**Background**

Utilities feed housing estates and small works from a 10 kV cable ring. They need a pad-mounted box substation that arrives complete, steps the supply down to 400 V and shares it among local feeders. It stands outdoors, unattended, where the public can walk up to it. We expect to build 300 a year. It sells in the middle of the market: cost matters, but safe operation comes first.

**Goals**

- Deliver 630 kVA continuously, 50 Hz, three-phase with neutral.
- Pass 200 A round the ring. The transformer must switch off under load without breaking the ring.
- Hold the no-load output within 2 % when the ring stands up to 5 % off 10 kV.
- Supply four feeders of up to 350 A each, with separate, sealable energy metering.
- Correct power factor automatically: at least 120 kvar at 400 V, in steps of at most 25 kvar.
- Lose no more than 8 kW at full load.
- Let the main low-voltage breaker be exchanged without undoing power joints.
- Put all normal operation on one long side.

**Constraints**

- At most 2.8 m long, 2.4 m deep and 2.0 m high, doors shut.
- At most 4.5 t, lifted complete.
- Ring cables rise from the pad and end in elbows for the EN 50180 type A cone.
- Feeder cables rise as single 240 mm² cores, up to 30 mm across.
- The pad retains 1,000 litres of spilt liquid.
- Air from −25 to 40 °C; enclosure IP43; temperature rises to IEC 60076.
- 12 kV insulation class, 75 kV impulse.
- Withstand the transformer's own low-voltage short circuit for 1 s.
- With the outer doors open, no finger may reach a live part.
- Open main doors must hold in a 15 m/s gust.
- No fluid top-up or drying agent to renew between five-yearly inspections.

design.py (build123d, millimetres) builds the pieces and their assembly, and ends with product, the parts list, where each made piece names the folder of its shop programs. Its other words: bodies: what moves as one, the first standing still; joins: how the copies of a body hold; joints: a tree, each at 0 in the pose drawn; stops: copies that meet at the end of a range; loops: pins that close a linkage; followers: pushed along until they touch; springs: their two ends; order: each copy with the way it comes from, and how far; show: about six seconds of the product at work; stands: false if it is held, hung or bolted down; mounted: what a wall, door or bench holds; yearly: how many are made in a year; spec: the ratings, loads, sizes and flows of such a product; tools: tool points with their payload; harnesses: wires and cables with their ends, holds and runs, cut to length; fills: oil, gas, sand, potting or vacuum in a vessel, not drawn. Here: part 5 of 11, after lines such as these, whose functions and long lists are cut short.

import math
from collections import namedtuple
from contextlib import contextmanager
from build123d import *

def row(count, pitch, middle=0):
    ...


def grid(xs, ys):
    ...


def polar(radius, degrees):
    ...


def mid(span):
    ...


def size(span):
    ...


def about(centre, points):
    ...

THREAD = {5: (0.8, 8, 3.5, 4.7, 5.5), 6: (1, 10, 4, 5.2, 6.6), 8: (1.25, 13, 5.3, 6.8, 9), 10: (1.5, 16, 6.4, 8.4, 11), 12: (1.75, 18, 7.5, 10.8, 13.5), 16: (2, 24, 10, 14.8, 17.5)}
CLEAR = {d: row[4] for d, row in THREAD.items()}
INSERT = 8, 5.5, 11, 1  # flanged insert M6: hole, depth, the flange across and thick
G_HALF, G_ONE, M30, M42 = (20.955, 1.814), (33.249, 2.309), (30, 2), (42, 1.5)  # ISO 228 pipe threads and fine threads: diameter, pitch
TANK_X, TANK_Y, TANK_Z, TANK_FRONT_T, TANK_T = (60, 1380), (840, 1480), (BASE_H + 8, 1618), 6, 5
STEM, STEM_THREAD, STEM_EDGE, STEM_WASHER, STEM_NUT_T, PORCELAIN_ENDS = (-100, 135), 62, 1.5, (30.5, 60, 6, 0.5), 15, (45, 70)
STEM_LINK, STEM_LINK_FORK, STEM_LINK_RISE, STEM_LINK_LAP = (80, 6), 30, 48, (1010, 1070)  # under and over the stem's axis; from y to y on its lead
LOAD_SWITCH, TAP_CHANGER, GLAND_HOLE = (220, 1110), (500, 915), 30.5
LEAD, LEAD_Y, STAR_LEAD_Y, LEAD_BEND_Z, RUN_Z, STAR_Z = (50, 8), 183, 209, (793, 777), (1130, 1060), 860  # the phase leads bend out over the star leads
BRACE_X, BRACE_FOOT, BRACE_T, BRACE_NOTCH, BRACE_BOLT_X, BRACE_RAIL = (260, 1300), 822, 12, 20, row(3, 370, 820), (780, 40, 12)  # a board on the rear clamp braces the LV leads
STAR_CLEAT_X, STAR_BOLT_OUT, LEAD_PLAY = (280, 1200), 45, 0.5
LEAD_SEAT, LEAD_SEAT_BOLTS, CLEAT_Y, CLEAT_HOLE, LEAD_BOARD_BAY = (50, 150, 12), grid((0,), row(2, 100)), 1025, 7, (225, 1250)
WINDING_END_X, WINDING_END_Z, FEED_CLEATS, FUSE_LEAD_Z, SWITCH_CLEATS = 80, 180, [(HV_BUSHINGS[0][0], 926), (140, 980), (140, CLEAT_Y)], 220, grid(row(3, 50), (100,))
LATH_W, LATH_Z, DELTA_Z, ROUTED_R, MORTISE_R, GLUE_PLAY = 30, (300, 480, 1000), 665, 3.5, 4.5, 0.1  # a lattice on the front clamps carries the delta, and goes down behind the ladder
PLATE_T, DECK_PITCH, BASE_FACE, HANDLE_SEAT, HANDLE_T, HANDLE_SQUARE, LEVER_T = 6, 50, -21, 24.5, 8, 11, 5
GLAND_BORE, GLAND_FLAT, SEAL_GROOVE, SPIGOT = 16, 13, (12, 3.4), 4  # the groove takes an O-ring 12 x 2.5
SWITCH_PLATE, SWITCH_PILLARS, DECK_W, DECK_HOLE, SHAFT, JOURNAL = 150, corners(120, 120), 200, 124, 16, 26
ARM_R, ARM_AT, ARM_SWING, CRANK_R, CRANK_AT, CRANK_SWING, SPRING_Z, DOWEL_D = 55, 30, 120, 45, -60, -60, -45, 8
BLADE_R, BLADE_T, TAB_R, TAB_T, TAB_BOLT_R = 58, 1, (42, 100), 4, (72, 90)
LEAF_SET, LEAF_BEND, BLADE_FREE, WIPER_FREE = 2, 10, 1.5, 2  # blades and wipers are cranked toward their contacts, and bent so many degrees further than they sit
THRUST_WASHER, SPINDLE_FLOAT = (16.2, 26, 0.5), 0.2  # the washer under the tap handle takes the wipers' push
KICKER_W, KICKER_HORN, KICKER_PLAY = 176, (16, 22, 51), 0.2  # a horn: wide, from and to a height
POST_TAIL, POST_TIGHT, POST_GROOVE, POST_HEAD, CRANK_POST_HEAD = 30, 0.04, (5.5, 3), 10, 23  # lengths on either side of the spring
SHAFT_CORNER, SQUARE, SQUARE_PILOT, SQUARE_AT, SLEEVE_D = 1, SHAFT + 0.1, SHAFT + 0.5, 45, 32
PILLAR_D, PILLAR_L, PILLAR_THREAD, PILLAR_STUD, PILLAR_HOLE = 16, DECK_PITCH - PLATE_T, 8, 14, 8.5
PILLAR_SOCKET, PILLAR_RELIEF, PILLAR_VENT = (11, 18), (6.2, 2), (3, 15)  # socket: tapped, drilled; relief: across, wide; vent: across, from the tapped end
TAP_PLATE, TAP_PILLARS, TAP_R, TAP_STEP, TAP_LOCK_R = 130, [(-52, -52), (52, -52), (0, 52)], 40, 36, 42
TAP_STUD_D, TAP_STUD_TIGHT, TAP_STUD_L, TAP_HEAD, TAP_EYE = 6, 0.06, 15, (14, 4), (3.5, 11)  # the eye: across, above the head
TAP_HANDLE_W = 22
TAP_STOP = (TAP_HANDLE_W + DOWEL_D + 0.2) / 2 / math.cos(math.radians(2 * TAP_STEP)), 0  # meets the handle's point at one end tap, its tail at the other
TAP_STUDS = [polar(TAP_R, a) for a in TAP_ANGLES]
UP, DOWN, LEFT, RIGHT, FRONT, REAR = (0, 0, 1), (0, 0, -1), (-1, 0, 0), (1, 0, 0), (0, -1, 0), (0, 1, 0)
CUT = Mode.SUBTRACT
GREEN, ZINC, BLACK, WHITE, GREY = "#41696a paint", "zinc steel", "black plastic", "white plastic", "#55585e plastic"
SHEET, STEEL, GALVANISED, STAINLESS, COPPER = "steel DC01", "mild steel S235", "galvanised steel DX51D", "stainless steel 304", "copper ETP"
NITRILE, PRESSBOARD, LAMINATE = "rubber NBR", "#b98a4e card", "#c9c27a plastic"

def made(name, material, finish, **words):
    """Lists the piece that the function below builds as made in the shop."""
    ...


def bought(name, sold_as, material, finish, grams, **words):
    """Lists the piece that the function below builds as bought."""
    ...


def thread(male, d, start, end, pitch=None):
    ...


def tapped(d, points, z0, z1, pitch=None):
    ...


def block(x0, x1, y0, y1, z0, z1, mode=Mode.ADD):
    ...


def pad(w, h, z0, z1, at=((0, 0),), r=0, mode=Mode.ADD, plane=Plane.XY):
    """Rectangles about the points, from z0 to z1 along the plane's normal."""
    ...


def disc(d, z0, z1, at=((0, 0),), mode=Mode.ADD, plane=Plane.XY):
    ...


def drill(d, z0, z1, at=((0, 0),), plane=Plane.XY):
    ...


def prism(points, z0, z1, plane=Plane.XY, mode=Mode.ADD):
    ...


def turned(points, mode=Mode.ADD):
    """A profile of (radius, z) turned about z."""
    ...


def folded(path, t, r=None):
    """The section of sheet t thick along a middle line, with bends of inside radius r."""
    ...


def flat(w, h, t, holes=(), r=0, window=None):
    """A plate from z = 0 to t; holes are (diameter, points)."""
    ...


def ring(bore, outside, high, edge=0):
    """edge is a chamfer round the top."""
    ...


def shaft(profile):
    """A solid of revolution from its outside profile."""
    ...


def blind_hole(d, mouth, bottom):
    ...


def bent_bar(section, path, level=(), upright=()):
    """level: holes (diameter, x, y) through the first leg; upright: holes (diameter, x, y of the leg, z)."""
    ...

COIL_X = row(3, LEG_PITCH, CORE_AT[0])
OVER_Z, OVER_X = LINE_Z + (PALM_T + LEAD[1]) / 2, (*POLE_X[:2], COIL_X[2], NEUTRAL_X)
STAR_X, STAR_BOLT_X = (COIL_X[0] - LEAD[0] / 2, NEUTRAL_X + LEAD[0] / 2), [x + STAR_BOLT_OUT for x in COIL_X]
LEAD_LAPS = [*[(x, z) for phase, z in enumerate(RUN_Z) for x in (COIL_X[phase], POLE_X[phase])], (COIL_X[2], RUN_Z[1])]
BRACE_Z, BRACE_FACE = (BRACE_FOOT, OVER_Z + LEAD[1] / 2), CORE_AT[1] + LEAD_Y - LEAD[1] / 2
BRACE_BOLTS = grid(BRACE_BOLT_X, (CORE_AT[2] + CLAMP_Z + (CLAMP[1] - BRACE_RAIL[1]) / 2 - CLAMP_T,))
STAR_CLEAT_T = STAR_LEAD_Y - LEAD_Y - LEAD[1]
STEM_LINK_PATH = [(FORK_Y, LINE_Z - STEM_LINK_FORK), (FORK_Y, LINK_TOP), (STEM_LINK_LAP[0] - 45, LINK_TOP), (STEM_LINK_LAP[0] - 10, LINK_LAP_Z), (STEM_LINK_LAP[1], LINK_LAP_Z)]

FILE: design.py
@bought("Stem link", "laminated connector 80 x 6, 0.2 copper foils with press-welded ends, one forked for M30, 1000 A", COPPER, "copper", 960)
def make_stem_link():
    """Its fork drops over the bushing's stem as the active part is lowered."""
    slot, t = STEM_WASHER[0], STEM_LINK[1]
    with BuildPart() as link:
        add(bent_bar(STEM_LINK, STEM_LINK_PATH))
        drill(slot, -t, t, [(0, STEM_LINK_FORK)], Plane.XZ)
        block(-slot / 2, slot / 2, -t, t, 0, STEM_LINK_FORK, CUT)
    return link.part

@made("Brace rail", STEEL, "#8c3a2a paint")
def make_brace_rail():
    return flat(*BRACE_RAIL, [(10, [(x - BRACE_BOLT_X[1], 0) for x in BRACE_BOLT_X])])  # tapped M10


@made("Brace board", "G10 laminate", LAMINATE)
def make_brace_board():
    """Takes the short-circuit forces of the LV leads: their laps are bolted to it, and they cross its top in notches."""
    origin = -mid(BRACE_X), -mid(BRACE_Z)
    with BuildPart() as board:
        pad(size(BRACE_X), size(BRACE_Z), 0, BRACE_T, r=6)
        pad(LEAD[0] + 2 * LEAD_PLAY, 2 * BRACE_NOTCH, 0, BRACE_T, about(origin, grid(OVER_X, BRACE_Z[1:])), MORTISE_R, CUT)
        drill(CLEAR[10], 0, BRACE_T, about(origin, BRACE_BOLTS))
        drill(10, 0, BRACE_T, about(origin, LEAD_LAPS + grid(STAR_BOLT_X, (STAR_Z,))))  # tapped M10
    return board.part


STAR_CLEAT_GROOVES = [x - mid(STAR_CLEAT_X) for x in COIL_X]


@made("Star cleat", "densified wood", "beech")
def make_star_cleat():
    """Holds the phase leads on the brace board, and the star bar off them."""
    with BuildPart() as cleat:
        pad(size(STAR_CLEAT_X), LEAD[0], 0, STAR_CLEAT_T)
        pad(LEAD[0] + 2 * LEAD_PLAY, LEAD[0], 0, LEAD[1], grid(STAR_CLEAT_GROOVES, (0,)), mode=CUT)
        drill(CLEAR[10], 0, STAR_CLEAT_T, [(x - mid(STAR_CLEAT_X), 0) for x in STAR_BOLT_X])
    return cleat.part


# ---- Load switch and tap changer

GLAND = [(13.5, 24), (15, 22.5), (15, -TANK_FRONT_T - 3), (30, -TANK_FRONT_T - 3), (30, BASE_FACE + PLATE_T)]
GLAND_MOUTH = [(GLAND_BORE / 2 + 1, GLAND[-1][1]), (GLAND_BORE / 2, GLAND[-1][1] + 2.5)]  # leads the O-ring in
JOURNAL_R, SPINDLE_COLLAR = GLAND_BORE / 2 - 0.03, 12.5
SPINDLE = [(4, 44), (5, 43), (5, HANDLE_SEAT + HANDLE_T - 2.5), (JOURNAL_R, HANDLE_SEAT + HANDLE_T - 2.5), (JOURNAL_R, BASE_FACE - SPINDLE_FLOAT), (SPINDLE_COLLAR, BASE_FACE - SPINDLE_FLOAT)]
SPINDLE_TAIL = [(SHAFT / 2, BASE_FACE - PLATE_T - SPIGOT), (SHAFT / 2, BASE_FACE - PLATE_T), (SPINDLE_COLLAR, BASE_FACE - PLATE_T)]


def gland_holes(z0, z1, at=((0, 0),)):
    """Holes with a flat, which keeps gland and index plate from turning."""
    with BuildSketch(Plane.XY.offset(z0)) as outline:
        with Locations(*at):
            Circle(GLAND_HOLE / 2)
            with Locations((0, GLAND_FLAT + 0.2)):
                Rectangle(GLAND_HOLE, GLAND_HOLE, align=(Align.CENTER, Align.MIN), mode=CUT)
    extrude(outline.sketch, amount=z1 - z0, mode=CUT)


@made("Switch gland", STEEL, ZINC, threads=[thread(True, M30[0], (0, 0, 0), (0, 0, GLAND[0][1]), M30[1])])
def make_switch_gland():
    with BuildPart() as gland:
        turned([*GLAND, *GLAND_MOUTH, (GLAND_BORE / 2, GLAND[0][1])])
        block(-M30[0], M30[0], GLAND_FLAT, M30[0], -TANK_FRONT_T - 0.5, GLAND[0][1], CUT)
    return gland.part


@made("Switch spindle", STAINLESS, "stainless steel", threads=[thread(True, 10, (0, 0, HANDLE_SEAT + HANDLE_T), (0, 0, SPINDLE[0][1]))])
def make_switch_spindle():
    (d, wide), milled = SEAL_GROOVE, (HANDLE_SQUARE + GLAND_BORE) / 2
    with BuildPart() as spindle:
        shaft(SPINDLE + SPINDLE_TAIL[::-1])
        turned([(d / 2, -wide / 2), (d, -wide / 2), (d, wide / 2), (d / 2, wide / 2)], CUT)
        pad(GLAND_BORE, GLAND_BORE, HANDLE_SEAT, HANDLE_SEAT + HANDLE_T, [polar(milled, 90 * k) for k in range(4)], mode=CUT)
    return spindle.part


def make_spindle_seal():
    with BuildPart() as seal:
        Torus(7.25, 1.25)
    return seal.part


@bought("Thrust washer", "thrust washer 16 x 26 x 0.5, bronze", "phosphor bronze", "brass", 1.4)
def make_thrust_washer():
    return ring(*THRUST_WASHER)


def handle(outline, hole, at):
    with BuildPart() as lever:
        prism(outline, 0, HANDLE_T)
        pad(HANDLE_SQUARE + 0.2, HANDLE_SQUARE + 0.2, 0, HANDLE_T, mode=CUT)
        drill(hole, 0, HANDLE_T, [at])
    return lever.part


@made("Switch handle", STAINLESS, "stainless steel")
def make_switch_handle():
    return handle([(-42, 0, 3), (-8, -16, 10), (50, -11, 10), (70, -24, 15), (104, -24, 20), (104, 24, 20), (70, 24, 15), (50, 11, 10), (-8, 16, 10)], 28, (80, 0))  # the eye takes a hook stick


@made("Tap handle", STAINLESS, "stainless steel")
def make_tap_handle():
    half = TAP_HANDLE_W / 2
    return handle([(-70, -half, 8), (55, -half, 8), (70, 0, 2), (55, half, 8), (-70, half, 8)], 6, (TAP_LOCK_R, 0))  # tapped M6 for the locking screw


def index_plate(angles, stops=()):
    with BuildPart() as plate:
        disc(120, 0, PLATE_T)
        gland_holes(0, PLATE_T)
        drill(6.2, 0, PLATE_T, [polar(TAP_LOCK_R, a) for a in angles])
        if stops:
            drill(DOWEL_D, 0, PLATE_T, stops)
    return plate.part


@made("Switch index plate", STEEL, ZINC)
def make_switch_index_plate():
    return index_plate((ARM_AT, ARM_AT + ARM_SWING))


@made("Tap index plate", STEEL, ZINC)
def make_tap_index_plate():
    return index_plate(row(5, TAP_STEP, 90), [TAP_STOP])


def stop_plate(bore, pillar_hole, radius, start, swing):
    """The ends of its arc slot stop a spring pin."""
    with BuildPart() as plate:
        pad(SWITCH_PLATE, SWITCH_PLATE, 0, PLATE_T, r=12)
        drill(bore, 0, PLATE_T)
        drill(pillar_hole, 0, PLATE_T, SWITCH_PILLARS)
        with BuildSketch() as slot:
            with BuildLine(mode=Mode.PRIVATE):
                arc = CenterArc((0, 0), radius, start, swing)
            SlotArc(arc, DOWEL_D + 0.4)
        extrude(slot.sketch, amount=PLATE_T, dir=UP, mode=CUT)
    return plate.part


@made("Switch base plate", STEEL, ZINC, threads=tapped(PILLAR_THREAD, SWITCH_PILLARS, 0, PLATE_T))
def make_switch_base_plate():
    return stop_plate(GLAND_BORE + 2, PILLAR_THREAD, ARM_R, ARM_AT, ARM_SWING)


@made("Switch bearing plate", STEEL, ZINC)
def make_switch_bearing_plate():
    return stop_plate(JOURNAL + 0.3, PILLAR_HOLE, CRANK_R, CRANK_AT + CRANK_SWING, -CRANK_SWING)


@made("Switch end plate", "G10 laminate", LAMINATE)
def make_switch_end_plate():
    taller = SWITCH_CLEATS[0][1] + 15 - SWITCH_PLATE / 2  # its top cleats the outgoing leads
    with BuildPart() as plate:
        pad(SWITCH_PLATE, SWITCH_PLATE + taller, 0, PLATE_T, [(0, taller / 2)], 12)
        for d, points in ((JOURNAL + 0.3, [(0, 0)]), (PILLAR_HOLE, SWITCH_PILLARS), (CLEAT_HOLE, SWITCH_CLEATS)):
            drill(d, 0, PLATE_T, points)
    return plate.part


TAB_BOLTS = [(way * r, 0) for way in (-1, 1) for r in TAB_BOLT_R]


@made("Switch deck", "G10 laminate", LAMINATE)
def make_switch_deck():
    return flat(DECK_W, SWITCH_PLATE, PLATE_T, [(DECK_HOLE, [(0, 0)]), (PILLAR_HOLE, SWITCH_PILLARS), (6, TAB_BOLTS[::2]), (INSERT[0], TAB_BOLTS[1::2])], 12)  # the inner pair tapped M6


PILLAR_TIP, PILLAR_TAP_DRILL = PILLAR_L + PILLAR_STUD, round(PILLAR_THREAD - THREAD[PILLAR_THREAD][0], 1)
PILLAR_END = [(PILLAR_THREAD / 2 - 1, PILLAR_TIP), (PILLAR_THREAD / 2, PILLAR_TIP - 1), (PILLAR_THREAD / 2, PILLAR_L), (PILLAR_D / 2, PILLAR_L)]
PILLAR_NECK = PILLAR_L, PILLAR_L + PILLAR_RELIEF[1]


@made("Deck pillar", "G10 laminate", LAMINATE, threads=[thread(True, PILLAR_THREAD, (0, 0, PILLAR_NECK[1]), (0, 0, PILLAR_TIP)), *tapped(PILLAR_THREAD, [(0, 0)], 0, PILLAR_SOCKET[0])])
def make_deck_pillar():
    """Screws through one deck into the pillar before it. The cross hole takes a tommy bar, and lets the oil drive the air from the socket."""
    with BuildPart() as pillar:
        shaft([*PILLAR_END, (PILLAR_D / 2, 0)])
        drill(PILLAR_D, *PILLAR_NECK)
        disc(PILLAR_RELIEF[0], *PILLAR_NECK)
        blind_hole(PILLAR_TAP_DRILL, 0, PILLAR_SOCKET[1])
        drill(PILLAR_THREAD, 0, PILLAR_SOCKET[0])
        drill(PILLAR_VENT[0], -PILLAR_D, PILLAR_D, [(0, PILLAR_VENT[1])], Plane.YZ)
    return pillar.part


def spring_lever(radius, square):
    with BuildPart() as lever:
        prism([(-18, -19, 15), (radius + 10, -9, 8), (radius + 10, 9, 8), (-18, 19, 15)], 0, LEVER_T)
        drill(DOWEL_D, 0, LEVER_T, [(radius, 0)])
        if square:
            pad(SQUARE, SQUARE, 0, LEVER_T, mode=CUT, plane=Plane.XY.rotated((0, 0, SQUARE_AT - CRANK_AT)))
        else:
            drill(SHAFT + 0.2, 0, LEVER_T)
    return lever.part


@made("Switch arm", STAINLESS, "stainless steel")
def make_switch_arm():
    return spring_lever(ARM_R, False)


@made("Switch crank", STAINLESS, "stainless steel")
def make_switch_crank():
    return spring_lever(CRANK_R, True)


def make_dowel_pin():
    with BuildPart() as pin:
        disc(DOWEL_D, 0, 40)
    return pin.part


POST_R = (DOWEL_D + POST_TIGHT) / 2


def post_profile(head):
    return [(POST_R - 0.5, head + POST_TAIL), (POST_R, head + POST_TAIL - 1.5), (POST_R, 0)]


def spring_post(head):
    """The spring's hook lies in its neck; its tail runs in the stop slot."""
    neck = row(2, POST_GROOVE[1], head)
    with BuildPart() as post:
        shaft(post_profile(head))
        drill(2 * DOWEL_D, *neck)
        disc(POST_GROOVE[0], *neck)
    return post.part


@made("Spring post", "steel C45", "bare steel")
def make_spring_post():
    return spring_post(POST_HEAD)


@made("Crank post", "steel C45", "bare steel")
def make_crank_post():
    return spring_post(CRANK_POST_HEAD)


KICKER_THROW = polar(CRANK_R, CRANK_AT)[0]  # to either side of the spindle


@made("Switch kicker", STAINLESS, "stainless steel")
def make_switch_kicker():
    """Slides on the spindle's collar and two pillars, with the crank's post in its fork. At dead centre the arm's post meets a horn
    and drives the blades off their contacts, so the handle cannot stay over centre unless the rotor has moved."""
    (wide, root, tip), half, collar = KICKER_HORN, KICKER_W / 2, 2 * (SPINDLE_COLLAR + KICKER_PLAY)
    horn = KICKER_THROW + polar(ARM_R, CRANK_AT)[0] + DOWEL_D / 2 + KICKER_PLAY
    foot, fork = SWITCH_PILLARS[0][1] + PILLAR_D / 2 + KICKER_PLAY, DOWEL_D + 2 * KICKER_PLAY
    side = [(half, foot, 4), (horn + wide, tip, 4), (horn, tip), (horn, root, 2)]
    with BuildPart() as kicker:
        prism(side + [(-x, *rest) for x, *rest in side[::-1]], 0, LEVER_T)
        with BuildSketch() as slots:
            SlotCenterToCenter(2 * KICKER_THROW, collar)
            SlotCenterPoint((0, foot), (0, polar(CRANK_R, CRANK_AT)[1] + 1), fork)
        extrude(slots.sketch, amount=LEVER_T, dir=UP, mode=CUT)
    return kicker.part


SPRING_WIRE, SPRING_D, SPRING_COILS, SPRING_FREE = 2.8, 25, 10, 50
SPRING_ENDS = [Vector(*polar(ARM_R, ARM_AT), SPRING_Z), Vector(*polar(CRANK_R, CRANK_AT), SPRING_Z)]
SPRING_FITTED = (SPRING_ENDS[1] - SPRING_ENDS[0]).length - DOWEL_D


@made("Switch spring", "spring steel", "blackened steel")
def make_switch_spring():
    """Hooked on both posts: it pulls with 75 N at either stop, and with 240 N as it goes over centre."""
    return ring(SPRING_D - 2 * SPRING_WIRE, SPRING_D, SPRING_FITTED)


def sleeve_profile(length, d=JOURNAL, journal=0):
    shoulder = [(JOURNAL / 2, length), (JOURNAL / 2, length - journal)] if journal else []
    return [*shoulder, (d / 2, length - journal), (d / 2, 0)]


def sleeve(profile):
    with BuildPart() as bush:
        shaft(profile)
        drill(SQUARE_PILOT, 0, profile[0][1])
        pad(SQUARE, SQUARE, 0, profile[0][1], mode=CUT)
    return bush.part


DECK_Z = [BASE_FACE - DECK_PITCH * k for k in range(1, 6)]  # rear faces of the plates in a stack
CRANK_Z, BLADE_OUT, SOCKET_L, TAP_COLLAR_L = DECK_Z[0] + PLATE_T + 0.5, LEAF_SET + BLADE_T, 20, 12
TAP_END_L = DECK_PITCH + TAP_HEAD[1] + LEAF_SET - PLATE_T - SOCKET_L
TAP_SHAFT_END = DECK_Z[2] - TAP_HEAD[1] - BLADE_OUT - TAP_COLLAR_L
CRANK_SLEEVE = sleeve_profile(DECK_PITCH + 0.5 - TAB_T - BLADE_OUT, SLEEVE_D, PLATE_T + 1)
BLADE_SLEEVE, BLADE_WASHER = sleeve_profile(DECK_PITCH - TAB_T - 2 * BLADE_OUT, SLEEVE_D), sleeve_profile(TAB_T + 2 * LEAF_SET, SLEEVE_D)
TAIL_SLEEVE, TAP_SLEEVE = sleeve_profile(DECK_PITCH + PLATE_T - BLADE_OUT), sleeve_profile(DECK_PITCH - BLADE_T)
TAP_SOCKET, TAP_END_SLEEVE, TAP_COLLAR = sleeve_profile(SOCKET_L, SLEEVE_D), sleeve_profile(TAP_END_L), sleeve_profile(TAP_COLLAR_L)


@made("Switch shaft", "pultruded GRP", LAMINATE)
def make_switch_shaft():
    return flat(SHAFT, SHAFT, CRANK_Z + LEVER_T - DECK_Z[4], r=SHAFT_CORNER)


@made("Crank sleeve", "PET", WHITE)
def make_crank_sleeve():
    return sleeve(CRANK_SLEEVE)


@made("Blade sleeve", "PET", WHITE)
def make_blade_sleeve():
    return sleeve(BLADE_SLEEVE)


@made("Tail sleeve", "PET", WHITE)
def make_tail_sleeve():
    return sleeve(TAIL_SLEEVE)


@made("Blade washer", "brass C360", "brass")
def make_blade_washer():
    return sleeve(BLADE_WASHER)


def leaf_path(hub, tip, end):
    """The middle line of a contact leaf from its axis outward: the tip lies on z = 0, the hub higher."""
    return [(hub, LEAF_SET + BLADE_T / 2), (tip, BLADE_T / 2), (end, BLADE_T / 2)]


@made("Switch blade", "phosphor bronze", "silver")
def make_switch_blade():
    arm = leaf_path(21, TAB_R[0] - 1, BLADE_R + 1)
    with BuildPart() as blade:
        pad(2 * BLADE_R, 18, -1, BLADE_OUT + 1, r=6)
        disc(SLEEVE_D, -1, BLADE_OUT + 1)
        prism(folded([(-x, z) for x, z in arm[::-1]] + arm, BLADE_T, LEAF_BEND), -SLEEVE_D, SLEEVE_D, Plane.XZ, Mode.INTERSECT)
        pad(SQUARE, SQUARE, 0, BLADE_OUT, mode=CUT, plane=Plane.XY.rotated((0, 0, SQUARE_AT)))
    return blade.part


CONTACT_SECTION = [(-11, 1.2), (-7, 0), (11, 0), (11, TAB_T), (-7, TAB_T), (-11, TAB_T - 1.2)]  # bevelled, so that it parts the two blades


@made("Switch contact", COPPER, "silver")
def make_switch_contact():
    with BuildPart() as tab:
        prism(CONTACT_SECTION, *TAB_R, Plane.YZ)
        drill(CLEAR[6], 0, TAB_T, TAB_BOLTS[2:])
    return tab.part


@made("Tap base plate", STEEL, ZINC, threads=tapped(PILLAR_THREAD, TAP_PILLARS, 0, PLATE_T))
def make_tap_base_plate():
    return flat(TAP_PLATE, TAP_PLATE, PLATE_T, [(GLAND_BORE + 2, [(0, 0)]), (PILLAR_THREAD, TAP_PILLARS)], 12)


@made("Tap deck", "G10 laminate", LAMINATE)
def make_tap_deck():
    return flat(TAP_PLATE, TAP_PLATE, PLATE_T, [(JOURNAL + 0.3, [(0, 0)]), (PILLAR_HOLE, TAP_PILLARS), (TAP_STUD_D, TAP_STUDS)], 12)


TAP_STUD_R = (TAP_STUD_D + TAP_STUD_TIGHT) / 2
TAP_STUD_TAIL = [(TAP_STUD_R - 0.4, TAP_STUD_L), (TAP_STUD_R, TAP_STUD_L - 1), (TAP_STUD_R, 0), (TAP_HEAD[0] / 2, 0)]
TAP_STUD_HEAD = [(TAP_HEAD[0] / 2 - 2, -TAP_HEAD[1]), (TAP_HEAD[0] / 2, 1 - TAP_HEAD[1])]


@made("Tap stud", "brass C360", "silver")
def make_tap_stud():
    """Knurled where it is pressed into the deck; its lead is soldered into the eye."""
    with BuildPart() as stud:
        shaft(TAP_STUD_TAIL + TAP_STUD_HEAD[::-1])
        drill(TAP_EYE[0], -TAP_STUD_D, TAP_STUD_D, [(0, TAP_EYE[1])], Plane.YZ)
    return stud.part


@made("Tap wiper", "phosphor bronze", "silver")
def make_tap_wiper():
    arm = leaf_path(16, TAP_R - 10, TAP_R + 6)
    with BuildPart() as wiper:  # bridges two neighbouring studs
        prism([(-14, -14, 8), (14, -14, 8), (14, 18), (20, 26), (20, TAP_R + 5, 6), (-20, TAP_R + 5, 6), (-20, 26), (-14, 18)], -1, BLADE_OUT + 1)
        prism(folded([(-arm[0][0], arm[0][1]), *arm], BLADE_T, LEAF_BEND), -TAP_R, TAP_R, Plane.YZ, Mode.INTERSECT)
        pad(SQUARE, SQUARE, 0, BLADE_OUT, mode=CUT)
    return wiper.part


@made("Tap shaft socket", STAINLESS, "stainless steel")
def make_tap_shaft_socket():
    return sleeve(TAP_SOCKET)


@made("Tap end sleeve", "PET", WHITE)
def make_tap_end_sleeve():
    return sleeve(TAP_END_SLEEVE)


@made("Tap collar", "PET", WHITE)
def make_tap_collar():
    return sleeve(TAP_COLLAR)


@made("Tap sleeve", "PET", WHITE)
def make_tap_sleeve():
    return sleeve(TAP_SLEEVE)


@made("Tap shaft", "pultruded GRP", LAMINATE)
def make_tap_shaft():
    return flat(SHAFT, SHAFT, SPINDLE_TAIL[0][1] - TAP_SHAFT_END, r=SHAFT_CORNER)


# ==================== Places, joins and joints, in the order of assembly ====================

AT, BODIES, JOINS, STEPS = {}, {"frame": []}, [], [[]]
JOINTS, STOPS, LOOPS, FOLLOWERS, SPRINGS = [], [], [], [], []


def facing(normal, x, y, z, x_dir=RIGHT):
    """A place whose own z looks along normal."""
    return Plane((x, y, z), x_dir=x_dir, z_dir=normal).location


def front(x, y, z):
    return facing(FRONT, x, y, z)


def on(place, points, z=0):
    return [place * Pos(x, y, z) for x, y in points]


def behind(places, depth=0):
    """The same places, depth further down their own z and turned over."""
    return [place * Pos(0, 0, -depth) * Rot(0, 180, 0) for place in places]


def point(place, x=0, y=0, z=0):
    return [round(v, 4) for v in (place * Pos(x, y, z)).position]


def heading(place, way=UP):
    return [round(v, 6) for v in (place * Pos(*way)).position - place.position]


def lay(piece, place, body="frame"):
    """One more copy of a piece; gives its name."""
    AT.setdefault(piece, []).append(place)
    BODIES.setdefault(body, []).append(f"{piece}-{len(AT[piece])}")
    return BODIES[body][-1]


def step(names, way, travel=60):
    """A step of the order; way is where the copies come from, or a list of moves from their place outward."""
    STEPS[-1].append({"put": names, "path": [list(move) for move in way]} if isinstance(way[0], (list, tuple)) else {"put": names, "from": list(way), "travel": travel})


def join(name, others, how):
    JOINS.extend([name, other, how] for other in ([others] if isinstance(others, str) else others))


def fit(piece, places, way=None, travel=60, body="frame", via=(), **joins):
    """Lays copies in one step, from along their own z unless a way is given; via are further moves outward.
    weld=, glue= and so on name what all of them are joined to, or as a tuple what each in turn is joined to."""
    many = isinstance(places, list)
    places = places if many else [places]
    names = [lay(piece, place, body) for place in places]
    way = way or heading(places[0])
    step(names, [[v * travel for v in way], *via] if via else way, travel)
    for how, others in joins.items():
        for k, name in enumerate(names):
            join(name, others[k] if isinstance(others, tuple) else others, how)
    return names if many else names[0]


@contextmanager
def group(name, way, travel=200, **words):
    """What is fitted inside is built aside, and then goes in as one."""
    STEPS.append([])
    yield
    steps = STEPS.pop()
    STEPS[-1].append({"group": name, "steps": steps})
    step(["@" + name], way, travel)
    STEPS[-1][-1].update(words)
